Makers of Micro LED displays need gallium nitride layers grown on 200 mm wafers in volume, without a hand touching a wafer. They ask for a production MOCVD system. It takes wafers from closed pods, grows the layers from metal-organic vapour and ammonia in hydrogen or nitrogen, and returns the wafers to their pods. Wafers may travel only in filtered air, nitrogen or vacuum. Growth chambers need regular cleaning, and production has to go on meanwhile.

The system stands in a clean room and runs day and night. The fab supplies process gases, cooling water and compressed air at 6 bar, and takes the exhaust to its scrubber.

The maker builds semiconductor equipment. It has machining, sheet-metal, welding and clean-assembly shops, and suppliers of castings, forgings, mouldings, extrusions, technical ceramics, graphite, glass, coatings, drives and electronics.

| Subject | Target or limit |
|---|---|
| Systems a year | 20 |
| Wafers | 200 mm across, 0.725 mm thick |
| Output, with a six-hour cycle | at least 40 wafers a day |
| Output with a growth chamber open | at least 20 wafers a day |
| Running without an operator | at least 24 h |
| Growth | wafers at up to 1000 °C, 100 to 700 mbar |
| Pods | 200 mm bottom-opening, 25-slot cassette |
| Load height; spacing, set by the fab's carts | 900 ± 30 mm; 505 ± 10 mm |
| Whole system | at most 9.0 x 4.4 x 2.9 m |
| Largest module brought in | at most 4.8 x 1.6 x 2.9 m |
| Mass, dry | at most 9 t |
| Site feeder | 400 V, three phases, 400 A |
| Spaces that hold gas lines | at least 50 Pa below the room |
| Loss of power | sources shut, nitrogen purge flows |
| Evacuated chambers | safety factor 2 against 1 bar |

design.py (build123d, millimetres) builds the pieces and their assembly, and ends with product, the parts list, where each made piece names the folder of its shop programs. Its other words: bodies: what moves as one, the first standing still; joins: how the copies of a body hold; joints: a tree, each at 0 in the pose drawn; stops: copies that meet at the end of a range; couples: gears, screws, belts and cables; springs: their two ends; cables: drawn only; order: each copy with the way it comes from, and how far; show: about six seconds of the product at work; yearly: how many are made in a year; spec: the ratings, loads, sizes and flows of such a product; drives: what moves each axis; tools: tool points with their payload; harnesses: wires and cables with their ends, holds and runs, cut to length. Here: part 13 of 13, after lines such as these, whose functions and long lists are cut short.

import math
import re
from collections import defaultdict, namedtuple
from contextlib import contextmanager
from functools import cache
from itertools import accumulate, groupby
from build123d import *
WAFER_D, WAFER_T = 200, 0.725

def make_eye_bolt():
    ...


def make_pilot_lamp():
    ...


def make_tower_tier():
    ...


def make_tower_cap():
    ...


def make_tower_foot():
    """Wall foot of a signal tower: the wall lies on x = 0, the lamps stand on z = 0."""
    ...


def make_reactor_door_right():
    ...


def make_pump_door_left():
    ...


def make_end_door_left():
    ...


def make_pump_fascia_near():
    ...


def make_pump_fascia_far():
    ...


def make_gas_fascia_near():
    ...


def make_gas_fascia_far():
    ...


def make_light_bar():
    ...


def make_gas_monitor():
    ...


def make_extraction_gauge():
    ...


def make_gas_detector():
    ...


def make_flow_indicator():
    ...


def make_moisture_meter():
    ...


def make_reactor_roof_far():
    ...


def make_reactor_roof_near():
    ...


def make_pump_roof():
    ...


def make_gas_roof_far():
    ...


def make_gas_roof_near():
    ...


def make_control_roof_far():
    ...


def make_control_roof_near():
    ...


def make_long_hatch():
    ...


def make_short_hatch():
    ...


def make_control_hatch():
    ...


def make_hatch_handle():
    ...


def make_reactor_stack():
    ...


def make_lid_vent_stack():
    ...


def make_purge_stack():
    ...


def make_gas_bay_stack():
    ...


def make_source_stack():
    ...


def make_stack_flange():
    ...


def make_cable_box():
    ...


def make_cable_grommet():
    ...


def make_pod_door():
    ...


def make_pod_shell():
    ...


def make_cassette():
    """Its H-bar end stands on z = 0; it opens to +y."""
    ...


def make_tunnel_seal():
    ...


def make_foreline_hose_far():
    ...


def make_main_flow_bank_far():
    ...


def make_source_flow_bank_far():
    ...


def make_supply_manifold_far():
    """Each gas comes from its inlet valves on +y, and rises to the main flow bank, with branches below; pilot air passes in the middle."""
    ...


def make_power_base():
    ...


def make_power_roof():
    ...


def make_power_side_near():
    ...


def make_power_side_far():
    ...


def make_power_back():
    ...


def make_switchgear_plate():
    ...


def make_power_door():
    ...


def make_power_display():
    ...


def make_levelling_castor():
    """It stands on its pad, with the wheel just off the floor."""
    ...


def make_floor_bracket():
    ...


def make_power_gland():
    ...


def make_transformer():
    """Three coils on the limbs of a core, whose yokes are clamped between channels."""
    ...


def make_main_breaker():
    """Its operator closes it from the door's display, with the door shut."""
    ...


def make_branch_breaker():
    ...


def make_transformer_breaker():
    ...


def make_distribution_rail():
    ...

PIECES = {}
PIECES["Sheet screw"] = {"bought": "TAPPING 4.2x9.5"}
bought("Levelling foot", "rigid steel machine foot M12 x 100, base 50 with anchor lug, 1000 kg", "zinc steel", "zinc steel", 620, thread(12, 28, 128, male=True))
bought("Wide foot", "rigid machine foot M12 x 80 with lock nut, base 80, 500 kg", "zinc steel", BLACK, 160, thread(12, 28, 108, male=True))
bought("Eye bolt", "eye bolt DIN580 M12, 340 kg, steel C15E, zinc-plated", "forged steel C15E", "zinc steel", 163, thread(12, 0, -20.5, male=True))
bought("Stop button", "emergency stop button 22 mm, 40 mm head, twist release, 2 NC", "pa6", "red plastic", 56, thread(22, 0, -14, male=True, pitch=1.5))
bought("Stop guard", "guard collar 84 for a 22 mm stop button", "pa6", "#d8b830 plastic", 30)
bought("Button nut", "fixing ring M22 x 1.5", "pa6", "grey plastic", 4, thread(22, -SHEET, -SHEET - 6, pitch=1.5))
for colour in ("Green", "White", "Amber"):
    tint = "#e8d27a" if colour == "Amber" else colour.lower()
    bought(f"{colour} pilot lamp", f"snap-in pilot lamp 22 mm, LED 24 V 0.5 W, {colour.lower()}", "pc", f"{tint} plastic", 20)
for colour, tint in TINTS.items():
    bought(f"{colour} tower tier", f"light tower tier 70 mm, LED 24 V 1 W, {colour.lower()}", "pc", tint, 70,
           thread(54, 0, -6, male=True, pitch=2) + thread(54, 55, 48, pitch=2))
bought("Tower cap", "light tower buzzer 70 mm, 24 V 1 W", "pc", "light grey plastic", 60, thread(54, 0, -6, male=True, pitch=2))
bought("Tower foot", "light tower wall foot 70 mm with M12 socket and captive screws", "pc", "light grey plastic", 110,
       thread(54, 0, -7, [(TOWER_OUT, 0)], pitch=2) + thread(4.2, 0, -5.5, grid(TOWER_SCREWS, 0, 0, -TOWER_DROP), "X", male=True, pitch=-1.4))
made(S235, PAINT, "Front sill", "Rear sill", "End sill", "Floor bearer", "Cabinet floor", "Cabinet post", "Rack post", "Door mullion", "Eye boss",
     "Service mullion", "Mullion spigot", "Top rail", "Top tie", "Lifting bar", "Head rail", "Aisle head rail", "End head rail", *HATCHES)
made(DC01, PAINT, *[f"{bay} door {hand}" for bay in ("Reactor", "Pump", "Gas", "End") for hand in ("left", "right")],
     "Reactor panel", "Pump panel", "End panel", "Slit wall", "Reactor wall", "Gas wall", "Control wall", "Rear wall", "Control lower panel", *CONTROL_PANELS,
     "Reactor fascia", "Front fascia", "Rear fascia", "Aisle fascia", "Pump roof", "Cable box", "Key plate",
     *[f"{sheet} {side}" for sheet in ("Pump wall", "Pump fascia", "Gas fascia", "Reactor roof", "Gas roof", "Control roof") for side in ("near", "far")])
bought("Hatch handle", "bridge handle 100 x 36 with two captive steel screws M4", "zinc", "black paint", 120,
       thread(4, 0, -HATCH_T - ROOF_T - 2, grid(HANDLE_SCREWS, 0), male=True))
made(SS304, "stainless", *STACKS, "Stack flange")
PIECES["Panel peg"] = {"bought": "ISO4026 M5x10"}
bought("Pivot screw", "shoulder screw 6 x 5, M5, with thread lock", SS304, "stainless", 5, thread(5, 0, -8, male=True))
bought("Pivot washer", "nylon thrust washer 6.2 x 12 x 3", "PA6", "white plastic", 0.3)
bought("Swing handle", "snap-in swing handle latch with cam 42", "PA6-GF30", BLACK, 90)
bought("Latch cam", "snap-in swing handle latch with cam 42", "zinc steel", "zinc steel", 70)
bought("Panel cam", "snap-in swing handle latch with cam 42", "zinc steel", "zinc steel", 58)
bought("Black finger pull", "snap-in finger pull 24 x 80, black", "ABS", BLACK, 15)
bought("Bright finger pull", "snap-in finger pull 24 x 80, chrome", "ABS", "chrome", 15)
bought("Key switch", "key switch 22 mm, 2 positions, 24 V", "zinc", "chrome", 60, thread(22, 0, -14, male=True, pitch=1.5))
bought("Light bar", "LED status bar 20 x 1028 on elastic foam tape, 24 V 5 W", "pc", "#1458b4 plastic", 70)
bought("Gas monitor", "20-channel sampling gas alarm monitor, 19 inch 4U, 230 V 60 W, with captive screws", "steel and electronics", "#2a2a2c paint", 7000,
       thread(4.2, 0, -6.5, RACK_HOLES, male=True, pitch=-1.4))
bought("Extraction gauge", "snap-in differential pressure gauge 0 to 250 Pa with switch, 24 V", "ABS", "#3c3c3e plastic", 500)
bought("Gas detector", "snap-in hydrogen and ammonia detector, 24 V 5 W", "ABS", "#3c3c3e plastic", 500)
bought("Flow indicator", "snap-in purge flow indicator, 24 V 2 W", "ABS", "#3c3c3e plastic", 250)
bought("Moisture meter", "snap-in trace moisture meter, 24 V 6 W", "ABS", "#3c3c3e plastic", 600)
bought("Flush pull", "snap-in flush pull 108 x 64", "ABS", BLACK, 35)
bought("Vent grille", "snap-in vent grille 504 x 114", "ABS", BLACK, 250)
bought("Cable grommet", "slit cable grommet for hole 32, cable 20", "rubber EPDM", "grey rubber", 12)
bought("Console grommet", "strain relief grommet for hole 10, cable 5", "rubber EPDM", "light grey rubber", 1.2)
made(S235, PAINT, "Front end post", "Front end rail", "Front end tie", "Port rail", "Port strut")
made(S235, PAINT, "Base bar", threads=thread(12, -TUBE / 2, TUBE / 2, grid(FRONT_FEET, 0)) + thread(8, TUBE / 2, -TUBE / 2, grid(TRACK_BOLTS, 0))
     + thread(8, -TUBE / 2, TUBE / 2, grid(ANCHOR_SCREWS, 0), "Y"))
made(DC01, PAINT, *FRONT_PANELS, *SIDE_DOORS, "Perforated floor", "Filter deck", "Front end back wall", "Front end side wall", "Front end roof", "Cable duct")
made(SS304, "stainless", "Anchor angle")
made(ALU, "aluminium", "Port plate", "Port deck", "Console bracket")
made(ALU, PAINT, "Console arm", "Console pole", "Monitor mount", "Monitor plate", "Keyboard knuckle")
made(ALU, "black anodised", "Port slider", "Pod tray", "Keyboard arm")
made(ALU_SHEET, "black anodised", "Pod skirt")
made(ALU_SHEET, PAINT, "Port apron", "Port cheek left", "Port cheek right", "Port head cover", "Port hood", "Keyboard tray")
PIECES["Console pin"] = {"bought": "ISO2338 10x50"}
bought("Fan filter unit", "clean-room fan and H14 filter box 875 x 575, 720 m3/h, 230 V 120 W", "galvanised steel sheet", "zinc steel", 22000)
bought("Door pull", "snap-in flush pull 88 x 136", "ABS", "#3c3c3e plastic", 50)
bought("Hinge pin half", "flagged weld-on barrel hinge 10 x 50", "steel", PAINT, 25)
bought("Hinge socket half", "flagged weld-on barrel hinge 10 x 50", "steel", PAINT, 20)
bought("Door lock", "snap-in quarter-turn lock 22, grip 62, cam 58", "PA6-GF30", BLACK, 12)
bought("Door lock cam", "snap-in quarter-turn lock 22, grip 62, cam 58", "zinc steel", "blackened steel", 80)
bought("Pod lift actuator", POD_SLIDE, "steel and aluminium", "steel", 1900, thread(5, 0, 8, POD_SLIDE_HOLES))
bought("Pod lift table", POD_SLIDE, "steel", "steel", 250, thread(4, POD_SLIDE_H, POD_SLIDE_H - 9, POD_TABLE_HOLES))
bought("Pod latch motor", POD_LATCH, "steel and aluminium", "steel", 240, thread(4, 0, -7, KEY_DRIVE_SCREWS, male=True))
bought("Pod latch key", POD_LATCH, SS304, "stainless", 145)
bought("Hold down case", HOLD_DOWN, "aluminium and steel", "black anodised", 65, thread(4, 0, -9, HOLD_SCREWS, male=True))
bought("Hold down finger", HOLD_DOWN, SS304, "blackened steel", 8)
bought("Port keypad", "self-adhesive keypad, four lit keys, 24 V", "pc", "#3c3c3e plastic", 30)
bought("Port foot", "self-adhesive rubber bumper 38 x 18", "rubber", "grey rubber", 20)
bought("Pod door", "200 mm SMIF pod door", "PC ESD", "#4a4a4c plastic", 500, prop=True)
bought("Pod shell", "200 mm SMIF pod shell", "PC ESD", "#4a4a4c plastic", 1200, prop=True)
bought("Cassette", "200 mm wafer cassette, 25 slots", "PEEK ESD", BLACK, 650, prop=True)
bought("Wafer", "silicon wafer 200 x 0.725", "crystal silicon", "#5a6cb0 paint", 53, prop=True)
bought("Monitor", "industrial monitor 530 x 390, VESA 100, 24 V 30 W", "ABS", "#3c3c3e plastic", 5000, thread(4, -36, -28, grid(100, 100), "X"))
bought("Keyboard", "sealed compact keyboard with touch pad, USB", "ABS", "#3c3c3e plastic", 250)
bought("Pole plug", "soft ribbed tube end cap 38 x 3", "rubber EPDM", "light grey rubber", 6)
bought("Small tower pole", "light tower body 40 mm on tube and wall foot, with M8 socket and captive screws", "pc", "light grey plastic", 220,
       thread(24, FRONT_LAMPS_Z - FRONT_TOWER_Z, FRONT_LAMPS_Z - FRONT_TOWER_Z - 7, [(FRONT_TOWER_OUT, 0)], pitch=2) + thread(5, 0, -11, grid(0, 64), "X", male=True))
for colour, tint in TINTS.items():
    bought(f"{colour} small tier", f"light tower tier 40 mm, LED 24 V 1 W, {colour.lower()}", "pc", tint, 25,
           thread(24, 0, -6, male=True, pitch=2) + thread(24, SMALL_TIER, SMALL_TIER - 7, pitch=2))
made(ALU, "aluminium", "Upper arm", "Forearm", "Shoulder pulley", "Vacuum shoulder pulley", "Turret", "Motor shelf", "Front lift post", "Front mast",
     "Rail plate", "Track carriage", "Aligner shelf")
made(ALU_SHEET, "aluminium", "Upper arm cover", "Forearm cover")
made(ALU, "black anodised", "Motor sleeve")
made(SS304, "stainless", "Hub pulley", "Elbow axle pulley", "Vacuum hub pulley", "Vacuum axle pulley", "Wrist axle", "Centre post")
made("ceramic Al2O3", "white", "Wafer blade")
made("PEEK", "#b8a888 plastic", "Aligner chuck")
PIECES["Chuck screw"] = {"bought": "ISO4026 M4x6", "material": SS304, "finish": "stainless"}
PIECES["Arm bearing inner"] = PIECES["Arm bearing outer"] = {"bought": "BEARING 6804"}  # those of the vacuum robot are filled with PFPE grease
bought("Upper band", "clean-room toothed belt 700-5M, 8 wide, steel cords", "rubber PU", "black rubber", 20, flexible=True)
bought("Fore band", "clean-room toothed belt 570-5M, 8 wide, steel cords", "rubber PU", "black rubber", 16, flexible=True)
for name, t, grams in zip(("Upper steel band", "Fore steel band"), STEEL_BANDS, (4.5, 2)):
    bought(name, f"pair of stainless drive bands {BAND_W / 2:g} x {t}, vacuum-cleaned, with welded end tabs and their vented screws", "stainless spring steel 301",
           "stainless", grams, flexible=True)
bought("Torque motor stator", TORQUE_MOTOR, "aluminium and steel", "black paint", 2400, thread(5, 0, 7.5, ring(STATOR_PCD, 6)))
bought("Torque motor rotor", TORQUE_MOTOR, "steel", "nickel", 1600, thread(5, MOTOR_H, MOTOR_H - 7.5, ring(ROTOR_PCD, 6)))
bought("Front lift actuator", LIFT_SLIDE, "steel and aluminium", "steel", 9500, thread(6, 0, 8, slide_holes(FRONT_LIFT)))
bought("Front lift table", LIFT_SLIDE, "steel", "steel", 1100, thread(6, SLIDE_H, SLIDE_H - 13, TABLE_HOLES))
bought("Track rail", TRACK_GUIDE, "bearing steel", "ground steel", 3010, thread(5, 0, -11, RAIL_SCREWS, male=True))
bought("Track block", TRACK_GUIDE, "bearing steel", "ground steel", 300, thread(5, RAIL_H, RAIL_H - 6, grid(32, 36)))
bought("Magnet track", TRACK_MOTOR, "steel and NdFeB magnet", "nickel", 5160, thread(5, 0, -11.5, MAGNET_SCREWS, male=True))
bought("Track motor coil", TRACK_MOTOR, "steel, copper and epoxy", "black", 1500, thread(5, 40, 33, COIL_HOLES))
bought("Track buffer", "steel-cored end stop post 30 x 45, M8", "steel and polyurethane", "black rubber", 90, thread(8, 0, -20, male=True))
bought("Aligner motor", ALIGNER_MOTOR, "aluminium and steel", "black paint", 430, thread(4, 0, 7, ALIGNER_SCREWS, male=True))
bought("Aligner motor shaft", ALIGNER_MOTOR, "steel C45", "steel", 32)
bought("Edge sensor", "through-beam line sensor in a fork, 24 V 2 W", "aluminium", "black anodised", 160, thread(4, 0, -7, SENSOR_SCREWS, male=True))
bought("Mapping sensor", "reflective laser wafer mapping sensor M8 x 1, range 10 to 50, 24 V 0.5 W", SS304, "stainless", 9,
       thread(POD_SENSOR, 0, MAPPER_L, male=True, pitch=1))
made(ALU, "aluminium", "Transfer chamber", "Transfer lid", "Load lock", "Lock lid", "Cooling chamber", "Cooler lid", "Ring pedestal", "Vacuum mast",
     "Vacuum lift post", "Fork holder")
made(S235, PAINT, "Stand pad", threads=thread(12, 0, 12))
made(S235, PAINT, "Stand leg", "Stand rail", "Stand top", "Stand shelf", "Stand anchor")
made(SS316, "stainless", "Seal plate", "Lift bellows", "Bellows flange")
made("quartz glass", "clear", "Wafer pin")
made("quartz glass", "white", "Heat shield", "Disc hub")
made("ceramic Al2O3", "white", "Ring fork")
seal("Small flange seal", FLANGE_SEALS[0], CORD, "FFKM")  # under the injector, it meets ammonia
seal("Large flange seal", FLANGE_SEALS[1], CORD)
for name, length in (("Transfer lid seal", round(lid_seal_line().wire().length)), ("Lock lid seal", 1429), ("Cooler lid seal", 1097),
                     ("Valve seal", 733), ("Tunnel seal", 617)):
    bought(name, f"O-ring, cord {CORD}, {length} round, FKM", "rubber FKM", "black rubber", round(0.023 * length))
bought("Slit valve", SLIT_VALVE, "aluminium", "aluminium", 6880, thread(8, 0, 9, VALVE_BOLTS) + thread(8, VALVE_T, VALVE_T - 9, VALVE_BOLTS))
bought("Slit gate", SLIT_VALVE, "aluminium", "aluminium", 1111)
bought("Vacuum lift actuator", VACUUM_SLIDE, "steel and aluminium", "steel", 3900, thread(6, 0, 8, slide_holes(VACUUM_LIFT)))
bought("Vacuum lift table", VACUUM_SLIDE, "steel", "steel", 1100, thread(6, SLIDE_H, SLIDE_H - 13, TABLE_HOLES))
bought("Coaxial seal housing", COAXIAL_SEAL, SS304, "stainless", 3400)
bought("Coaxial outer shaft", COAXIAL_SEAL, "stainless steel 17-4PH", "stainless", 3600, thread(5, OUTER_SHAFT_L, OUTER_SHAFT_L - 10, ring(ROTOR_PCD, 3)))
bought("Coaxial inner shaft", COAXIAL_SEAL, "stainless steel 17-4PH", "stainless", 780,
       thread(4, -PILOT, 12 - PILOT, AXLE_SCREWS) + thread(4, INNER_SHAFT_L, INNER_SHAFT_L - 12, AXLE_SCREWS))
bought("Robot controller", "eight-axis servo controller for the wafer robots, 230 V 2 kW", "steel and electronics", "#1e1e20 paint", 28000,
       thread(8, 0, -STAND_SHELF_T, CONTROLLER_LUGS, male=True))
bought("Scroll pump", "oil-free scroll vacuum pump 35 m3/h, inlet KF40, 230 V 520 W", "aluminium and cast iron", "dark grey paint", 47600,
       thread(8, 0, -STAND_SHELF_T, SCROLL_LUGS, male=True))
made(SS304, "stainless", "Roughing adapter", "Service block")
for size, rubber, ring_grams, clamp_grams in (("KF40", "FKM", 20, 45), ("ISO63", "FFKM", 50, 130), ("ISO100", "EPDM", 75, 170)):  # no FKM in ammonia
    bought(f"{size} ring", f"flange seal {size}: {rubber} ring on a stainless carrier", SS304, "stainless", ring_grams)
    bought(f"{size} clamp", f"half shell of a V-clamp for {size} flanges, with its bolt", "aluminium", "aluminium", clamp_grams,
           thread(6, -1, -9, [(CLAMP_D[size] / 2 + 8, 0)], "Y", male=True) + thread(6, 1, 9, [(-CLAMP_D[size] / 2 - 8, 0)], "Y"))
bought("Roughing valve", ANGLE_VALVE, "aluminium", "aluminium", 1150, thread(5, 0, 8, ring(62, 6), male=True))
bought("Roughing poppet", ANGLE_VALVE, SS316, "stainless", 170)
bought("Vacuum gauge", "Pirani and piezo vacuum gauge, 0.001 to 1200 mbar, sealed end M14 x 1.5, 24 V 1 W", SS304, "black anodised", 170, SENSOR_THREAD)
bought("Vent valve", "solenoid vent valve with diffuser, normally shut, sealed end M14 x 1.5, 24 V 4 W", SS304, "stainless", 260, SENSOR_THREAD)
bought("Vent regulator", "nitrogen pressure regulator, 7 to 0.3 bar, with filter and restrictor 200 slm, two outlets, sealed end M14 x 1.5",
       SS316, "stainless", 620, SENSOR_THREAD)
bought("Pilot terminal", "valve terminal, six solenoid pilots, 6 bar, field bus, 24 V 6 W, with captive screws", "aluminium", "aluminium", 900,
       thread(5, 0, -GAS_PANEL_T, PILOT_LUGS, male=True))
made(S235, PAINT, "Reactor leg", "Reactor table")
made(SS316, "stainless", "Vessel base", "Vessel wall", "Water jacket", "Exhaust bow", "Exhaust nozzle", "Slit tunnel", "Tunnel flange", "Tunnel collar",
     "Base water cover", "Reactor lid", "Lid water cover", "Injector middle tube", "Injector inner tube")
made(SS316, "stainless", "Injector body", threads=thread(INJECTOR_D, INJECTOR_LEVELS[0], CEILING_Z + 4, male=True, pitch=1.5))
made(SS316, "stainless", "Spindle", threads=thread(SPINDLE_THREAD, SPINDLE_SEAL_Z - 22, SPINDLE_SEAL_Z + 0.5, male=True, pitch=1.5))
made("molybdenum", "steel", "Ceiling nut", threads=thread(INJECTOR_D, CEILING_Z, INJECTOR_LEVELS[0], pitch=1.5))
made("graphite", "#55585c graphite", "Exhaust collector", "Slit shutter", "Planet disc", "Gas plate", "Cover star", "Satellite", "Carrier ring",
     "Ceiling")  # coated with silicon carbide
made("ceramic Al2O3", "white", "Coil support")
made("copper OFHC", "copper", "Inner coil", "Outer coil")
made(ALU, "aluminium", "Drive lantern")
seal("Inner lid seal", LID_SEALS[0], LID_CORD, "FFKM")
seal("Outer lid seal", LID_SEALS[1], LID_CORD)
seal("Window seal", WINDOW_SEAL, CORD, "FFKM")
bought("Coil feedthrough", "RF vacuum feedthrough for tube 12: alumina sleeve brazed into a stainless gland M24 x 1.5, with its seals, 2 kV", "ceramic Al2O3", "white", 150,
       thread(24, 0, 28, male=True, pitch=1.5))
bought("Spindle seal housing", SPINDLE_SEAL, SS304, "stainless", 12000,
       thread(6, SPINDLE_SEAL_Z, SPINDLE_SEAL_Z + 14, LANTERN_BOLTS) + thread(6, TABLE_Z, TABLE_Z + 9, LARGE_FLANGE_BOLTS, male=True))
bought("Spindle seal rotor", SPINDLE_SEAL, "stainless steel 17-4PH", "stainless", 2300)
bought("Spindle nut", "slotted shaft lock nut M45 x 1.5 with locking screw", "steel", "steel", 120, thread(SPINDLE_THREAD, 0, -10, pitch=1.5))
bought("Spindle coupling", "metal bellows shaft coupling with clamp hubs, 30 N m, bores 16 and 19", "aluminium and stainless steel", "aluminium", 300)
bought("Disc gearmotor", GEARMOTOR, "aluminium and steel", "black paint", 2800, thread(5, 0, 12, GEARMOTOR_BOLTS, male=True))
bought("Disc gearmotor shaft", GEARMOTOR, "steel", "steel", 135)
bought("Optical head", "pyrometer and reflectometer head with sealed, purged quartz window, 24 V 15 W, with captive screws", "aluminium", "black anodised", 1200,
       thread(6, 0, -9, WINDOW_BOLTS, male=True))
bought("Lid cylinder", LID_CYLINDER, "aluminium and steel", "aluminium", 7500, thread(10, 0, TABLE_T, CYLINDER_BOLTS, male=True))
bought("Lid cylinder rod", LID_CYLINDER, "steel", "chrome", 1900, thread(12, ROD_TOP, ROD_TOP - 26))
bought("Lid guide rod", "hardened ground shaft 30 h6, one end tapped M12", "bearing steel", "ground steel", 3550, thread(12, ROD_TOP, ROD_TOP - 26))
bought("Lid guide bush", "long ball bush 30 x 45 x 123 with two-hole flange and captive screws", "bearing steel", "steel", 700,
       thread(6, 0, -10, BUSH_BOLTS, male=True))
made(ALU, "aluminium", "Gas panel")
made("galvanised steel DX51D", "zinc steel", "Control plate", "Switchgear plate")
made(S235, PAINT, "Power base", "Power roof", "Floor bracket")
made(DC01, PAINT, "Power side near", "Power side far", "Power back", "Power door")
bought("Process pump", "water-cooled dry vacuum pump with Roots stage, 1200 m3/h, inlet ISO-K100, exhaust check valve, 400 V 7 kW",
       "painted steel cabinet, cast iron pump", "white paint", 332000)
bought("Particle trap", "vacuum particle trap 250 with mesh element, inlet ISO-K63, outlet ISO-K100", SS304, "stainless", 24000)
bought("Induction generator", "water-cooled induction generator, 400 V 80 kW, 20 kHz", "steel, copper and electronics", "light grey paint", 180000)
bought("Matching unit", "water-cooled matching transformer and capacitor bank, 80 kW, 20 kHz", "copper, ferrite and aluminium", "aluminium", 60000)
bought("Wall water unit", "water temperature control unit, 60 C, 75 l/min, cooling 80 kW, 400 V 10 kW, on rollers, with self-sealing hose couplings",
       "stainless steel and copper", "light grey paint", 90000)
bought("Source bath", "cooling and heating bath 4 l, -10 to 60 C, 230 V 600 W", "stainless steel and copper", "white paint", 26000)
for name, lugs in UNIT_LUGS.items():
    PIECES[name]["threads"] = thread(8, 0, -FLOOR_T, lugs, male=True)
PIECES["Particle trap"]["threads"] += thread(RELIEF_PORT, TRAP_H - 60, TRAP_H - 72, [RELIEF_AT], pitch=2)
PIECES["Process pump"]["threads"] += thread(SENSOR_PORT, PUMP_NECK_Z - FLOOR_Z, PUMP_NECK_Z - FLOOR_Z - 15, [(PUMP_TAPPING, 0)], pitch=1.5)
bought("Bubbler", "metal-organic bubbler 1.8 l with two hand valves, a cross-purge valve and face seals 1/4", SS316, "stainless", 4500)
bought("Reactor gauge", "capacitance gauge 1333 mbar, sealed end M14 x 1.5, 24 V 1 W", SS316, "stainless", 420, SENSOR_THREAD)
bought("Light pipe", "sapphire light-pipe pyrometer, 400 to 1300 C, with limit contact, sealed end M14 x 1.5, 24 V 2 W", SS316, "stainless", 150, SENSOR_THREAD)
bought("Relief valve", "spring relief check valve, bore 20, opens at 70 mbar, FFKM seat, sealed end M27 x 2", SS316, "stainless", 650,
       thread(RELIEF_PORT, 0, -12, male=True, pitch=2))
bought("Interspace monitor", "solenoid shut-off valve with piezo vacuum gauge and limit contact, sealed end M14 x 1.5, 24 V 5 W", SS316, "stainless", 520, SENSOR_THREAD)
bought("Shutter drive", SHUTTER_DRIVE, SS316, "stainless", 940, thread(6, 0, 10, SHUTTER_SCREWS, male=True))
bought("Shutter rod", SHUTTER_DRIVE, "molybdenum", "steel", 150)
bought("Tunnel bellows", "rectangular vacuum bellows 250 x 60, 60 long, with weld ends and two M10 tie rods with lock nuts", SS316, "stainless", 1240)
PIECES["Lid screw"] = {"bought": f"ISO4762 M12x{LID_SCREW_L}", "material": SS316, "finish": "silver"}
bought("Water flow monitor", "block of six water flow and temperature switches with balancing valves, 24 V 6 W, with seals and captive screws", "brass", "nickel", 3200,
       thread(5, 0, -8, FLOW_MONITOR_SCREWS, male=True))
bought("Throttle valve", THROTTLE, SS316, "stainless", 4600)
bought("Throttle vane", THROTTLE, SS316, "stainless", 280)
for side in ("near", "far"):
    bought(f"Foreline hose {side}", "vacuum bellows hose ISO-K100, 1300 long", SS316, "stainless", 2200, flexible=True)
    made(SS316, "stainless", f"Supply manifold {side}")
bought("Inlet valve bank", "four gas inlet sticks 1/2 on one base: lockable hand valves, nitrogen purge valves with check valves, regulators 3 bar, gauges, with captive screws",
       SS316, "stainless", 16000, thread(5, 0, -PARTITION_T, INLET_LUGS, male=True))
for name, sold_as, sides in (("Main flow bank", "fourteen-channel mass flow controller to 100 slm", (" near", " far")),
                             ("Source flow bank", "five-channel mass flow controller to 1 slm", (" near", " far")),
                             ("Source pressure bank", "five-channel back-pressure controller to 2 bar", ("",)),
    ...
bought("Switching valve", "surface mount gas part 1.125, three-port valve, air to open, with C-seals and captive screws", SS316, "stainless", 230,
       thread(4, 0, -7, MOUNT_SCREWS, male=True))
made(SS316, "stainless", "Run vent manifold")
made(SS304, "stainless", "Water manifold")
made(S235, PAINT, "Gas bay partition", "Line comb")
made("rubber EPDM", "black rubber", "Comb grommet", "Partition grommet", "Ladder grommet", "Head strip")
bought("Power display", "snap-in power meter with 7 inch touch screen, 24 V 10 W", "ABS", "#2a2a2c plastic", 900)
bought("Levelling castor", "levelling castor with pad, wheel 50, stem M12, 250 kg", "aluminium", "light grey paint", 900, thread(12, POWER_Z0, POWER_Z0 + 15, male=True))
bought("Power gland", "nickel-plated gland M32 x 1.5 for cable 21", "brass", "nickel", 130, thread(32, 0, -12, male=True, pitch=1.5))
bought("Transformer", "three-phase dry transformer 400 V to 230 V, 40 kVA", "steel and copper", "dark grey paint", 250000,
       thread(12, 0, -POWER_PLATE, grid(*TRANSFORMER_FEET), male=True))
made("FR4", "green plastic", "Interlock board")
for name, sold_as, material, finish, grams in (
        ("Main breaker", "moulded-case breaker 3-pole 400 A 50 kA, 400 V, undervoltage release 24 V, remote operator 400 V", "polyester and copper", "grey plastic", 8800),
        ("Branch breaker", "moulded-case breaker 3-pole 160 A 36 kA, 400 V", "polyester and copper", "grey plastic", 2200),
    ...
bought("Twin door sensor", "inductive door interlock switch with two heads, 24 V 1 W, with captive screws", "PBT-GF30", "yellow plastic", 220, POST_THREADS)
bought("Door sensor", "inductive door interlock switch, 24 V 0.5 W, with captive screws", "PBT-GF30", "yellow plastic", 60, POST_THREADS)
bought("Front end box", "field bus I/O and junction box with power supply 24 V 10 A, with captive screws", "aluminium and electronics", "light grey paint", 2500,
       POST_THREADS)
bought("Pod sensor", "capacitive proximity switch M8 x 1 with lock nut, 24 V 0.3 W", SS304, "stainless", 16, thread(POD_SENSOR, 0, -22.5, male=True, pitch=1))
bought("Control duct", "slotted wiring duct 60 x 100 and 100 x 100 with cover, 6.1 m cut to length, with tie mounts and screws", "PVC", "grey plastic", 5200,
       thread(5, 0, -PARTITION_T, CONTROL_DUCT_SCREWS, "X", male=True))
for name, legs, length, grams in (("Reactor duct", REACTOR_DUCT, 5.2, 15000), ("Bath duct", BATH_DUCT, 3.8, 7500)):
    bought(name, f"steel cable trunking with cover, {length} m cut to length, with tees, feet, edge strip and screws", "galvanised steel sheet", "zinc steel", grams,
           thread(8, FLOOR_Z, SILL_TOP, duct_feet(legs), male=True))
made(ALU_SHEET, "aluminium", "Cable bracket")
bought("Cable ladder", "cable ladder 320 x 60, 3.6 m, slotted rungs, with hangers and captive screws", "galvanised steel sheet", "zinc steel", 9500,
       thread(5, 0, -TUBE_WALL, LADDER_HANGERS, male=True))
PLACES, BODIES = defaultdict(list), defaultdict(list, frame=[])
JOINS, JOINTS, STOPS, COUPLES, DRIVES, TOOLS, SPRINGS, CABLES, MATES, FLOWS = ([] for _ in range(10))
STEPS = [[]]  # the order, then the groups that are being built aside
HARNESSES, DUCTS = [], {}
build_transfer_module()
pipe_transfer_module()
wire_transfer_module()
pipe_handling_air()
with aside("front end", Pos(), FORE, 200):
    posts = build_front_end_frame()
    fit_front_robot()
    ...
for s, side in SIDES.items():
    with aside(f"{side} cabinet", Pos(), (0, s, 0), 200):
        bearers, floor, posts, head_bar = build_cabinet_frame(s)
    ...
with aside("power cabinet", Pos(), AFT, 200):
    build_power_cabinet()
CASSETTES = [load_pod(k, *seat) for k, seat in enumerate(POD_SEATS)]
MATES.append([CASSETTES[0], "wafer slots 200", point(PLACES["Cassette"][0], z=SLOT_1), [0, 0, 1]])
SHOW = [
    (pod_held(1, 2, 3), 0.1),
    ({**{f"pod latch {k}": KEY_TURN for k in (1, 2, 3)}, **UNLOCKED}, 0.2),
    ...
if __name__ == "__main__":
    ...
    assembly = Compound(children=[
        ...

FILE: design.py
        PLACES["Pump fascia near"][0] * make_pump_fascia_near(),  # Pump fascia near-1
        PLACES["Gas fascia near"][0] * make_gas_fascia_near(),  # Gas fascia near-1
        *[at * make_gas_monitor() for at in PLACES["Gas monitor"]],  # Gas monitor
        *[at * make_extraction_gauge() for at in PLACES["Extraction gauge"]],  # Extraction gauge
        *[at * make_gas_detector() for at in PLACES["Gas detector"]],  # Gas detector
        *[at * make_flow_indicator() for at in PLACES["Flow indicator"]],  # Flow indicator
        *[at * make_moisture_meter() for at in PLACES["Moisture meter"]],  # Moisture meter
        *[at * make_light_bar() for at in PLACES["Light bar"]],  # Light bar
        *[at * make_tower_foot() for at in PLACES["Tower foot"]],  # Tower foot
        *[at * make_tower_tier() for at in PLACES["Blue tower tier"]],  # Blue tower tier
        *[at * make_tower_tier() for at in PLACES["Green tower tier"]],  # Green tower tier
        *[at * make_tower_tier() for at in PLACES["Amber tower tier"]],  # Amber tower tier

        *[at * make_tower_tier() for at in PLACES["Red tower tier"]],  # Red tower tier
        *[at * make_tower_cap() for at in PLACES["Tower cap"]],  # Tower cap
        PLACES["Reactor roof near"][0] * make_reactor_roof_near(),  # Reactor roof near-1
        *[at * make_reactor_stack() for at in PLACES["Reactor stack"]],  # Reactor stack
        *[at * make_stack_flange() for at in PLACES["Stack flange"]],  # Stack flange
        *[at * make_lid_vent_stack() for at in PLACES["Lid vent stack"]],  # Lid vent stack
        *[at * make_pump_roof() for at in PLACES["Pump roof"]],  # Pump roof
        *[at * make_long_hatch() for at in PLACES["Long hatch"]],  # Long hatch
        *[at * make_hatch_handle() for at in PLACES["Hatch handle"]],  # Hatch handle
        PLACES["Gas roof near"][0] * make_gas_roof_near(),  # Gas roof near-1
        *[at * make_purge_stack() for at in PLACES["Purge stack"]],  # Purge stack
        *[at * make_gas_bay_stack() for at in PLACES["Gas bay stack"]],  # Gas bay stack
        *[at * make_source_stack() for at in PLACES["Source stack"]],  # Source stack
        *[at * make_short_hatch() for at in PLACES["Short hatch"]],  # Short hatch
        PLACES["Control roof near"][0] * make_control_roof_near(),  # Control roof near-1
        *[at * make_cable_box() for at in PLACES["Cable box"]],  # Cable box
        *[at * make_cable_grommet() for at in PLACES["Cable grommet"]],  # Cable grommet
        *[at * make_control_hatch() for at in PLACES["Control hatch"]],  # Control hatch
        *[at * make_eye_bolt() for at in PLACES["Eye bolt"]],  # Eye bolt
        *[at * make_tunnel_seal() for at in PLACES["Tunnel seal"]],  # Tunnel seal
        PLACES["Supply manifold far"][0] * make_supply_manifold_far(),  # Supply manifold far-1
        PLACES["Source flow bank far"][0] * make_source_flow_bank_far(),  # Source flow bank far-1
        PLACES["Main flow bank far"][0] * make_main_flow_bank_far(),  # Main flow bank far-1
        *[at * make_end_door_left() for at in PLACES["End door left"]],  # End door left
        PLACES["Reactor door right"][0] * make_reactor_door_right(),  # Reactor door right-1
        PLACES["Pump door left"][0] * make_pump_door_left(),  # Pump door left-1
        PLACES["Foreline hose far"][0] * make_foreline_hose_far(),  # Foreline hose far-1
        PLACES["Pump fascia far"][0] * make_pump_fascia_far(),  # Pump fascia far-1
        PLACES["Gas fascia far"][0] * make_gas_fascia_far(),  # Gas fascia far-1
        PLACES["Reactor roof far"][0] * make_reactor_roof_far(),  # Reactor roof far-1
        PLACES["Gas roof far"][0] * make_gas_roof_far(),  # Gas roof far-1
        PLACES["Control roof far"][0] * make_control_roof_far(),  # Control roof far-1
        PLACES["Power base"][0] * make_power_base(),  # Power base-1
        *[at * make_levelling_castor() for at in PLACES["Levelling castor"]],  # Levelling castor
        PLACES["Power side near"][0] * make_power_side_near(),  # Power side near-1
        PLACES["Power side far"][0] * make_power_side_far(),  # Power side far-1
        PLACES["Power roof"][0] * make_power_roof(),  # Power roof-1
        PLACES["Power door"][0] * make_power_door(),  # Power door-1
        PLACES["Power display"][0] * make_power_display(),  # Power display-1
        PLACES["Green pilot lamp"][0] * make_pilot_lamp(),  # Green pilot lamp-1
        PLACES["White pilot lamp"][0] * make_pilot_lamp(),  # White pilot lamp-1
        PLACES["Transformer"][0] * make_transformer(),  # Transformer-1
        PLACES["Power back"][0] * make_power_back(),  # Power back-1
        PLACES["Switchgear plate"][0] * make_switchgear_plate(),  # Switchgear plate-1
        PLACES["Main breaker"][0] * make_main_breaker(),  # Main breaker-1
        *[at * make_branch_breaker() for at in PLACES["Branch breaker"]],  # Branch breaker
        PLACES["Transformer breaker"][0] * make_transformer_breaker(),  # Transformer breaker-1
        PLACES["Distribution rail"][0] * make_distribution_rail(),  # Distribution rail-1
        *[at * make_power_gland() for at in PLACES["Power gland"]],  # Power gland
        *[at * make_floor_bracket() for at in PLACES["Floor bracket"]],  # Floor bracket
        *[at * make_pod_door() for at in PLACES["Pod door"]],  # Pod door
        *[at * make_cassette() for at in PLACES["Cassette"]],  # Cassette
        *[at * make_pod_shell() for at in PLACES["Pod shell"]],  # Pod shell
    ])

product = {
    "name": "Two-reactor MOCVD system",
    "yearly": 20,
    "pieces": {name: PIECES[name] for name in PLACES},
    "bodies": dict(BODIES),
    "joins": JOINS,
    "joints": JOINTS,
    "stops": STOPS,
    "couples": COUPLES,
    "drives": DRIVES,
    "tools": TOOLS,
    "springs": SPRINGS,
    # Supplies. The cables between the cabinets are the site's: the lines end at floor openings and roof glands.
    #   400 V 400 A: floor of the power cabinet, main breaker; two branch breakers, 160 A to each control bay's isolator; transformer breaker 80 A.
    #   230 V 3 x 32 A: transformer, distribution rail, roof glands; to both protection rails and to the robot controller.
    #   24 V: 20 A on each controller rail, 10 A in the front end box, 5 A on the distribution rail, which two 4 A fuses feed from ahead of the main breaker.
    #   Earth: a core in each cable, a wire to each frame, and straps from the frames to the doors, lift-off panels and reactors.
    #   The interlock board's relays in series release the drives, then the sources' pilots, then the heat contactor. The purge is open without power.
    #   The power door's stop button and switch lie in series with the main breaker's release, and trip it; the display closes it.
    "harnesses": HARNESSES,
    "cables": CABLES,  # tubes and hoses
    "order": STEPS[0],
    "show": [{"move": {name: round(value, 2) for name, value in move.items()}, "seconds": seconds} for move, seconds in SHOW],
    "spec": {
        "grams": 7_400_000,  # an estimate, without water and sources
        "size": [8040, 3950, 2607],
        "mates": MATES,
        "vacuum": ["Vessel wall-1", "Vessel wall-2", "Transfer chamber-1", "Load lock-1", "Cooling chamber-1"],
        "mbar": 0.1,
        "wetted": [f"{name}-1" for name in ("Vessel wall", "Vessel base", "Injector body", "Ceiling", "Planet disc", "Satellite", "Exhaust collector")],
        "meets": ["H2", "NH3"],
        "wafer": WAFER_D,
        "range_c": [20, 1150],
        "rpm": 20,
        "hot": {f"Planet disc-{k}": 1150 for k in (1, 2)},
        "flows": FLOWS,
        "volts": 400,
        "watts": 200_000,
    },
}
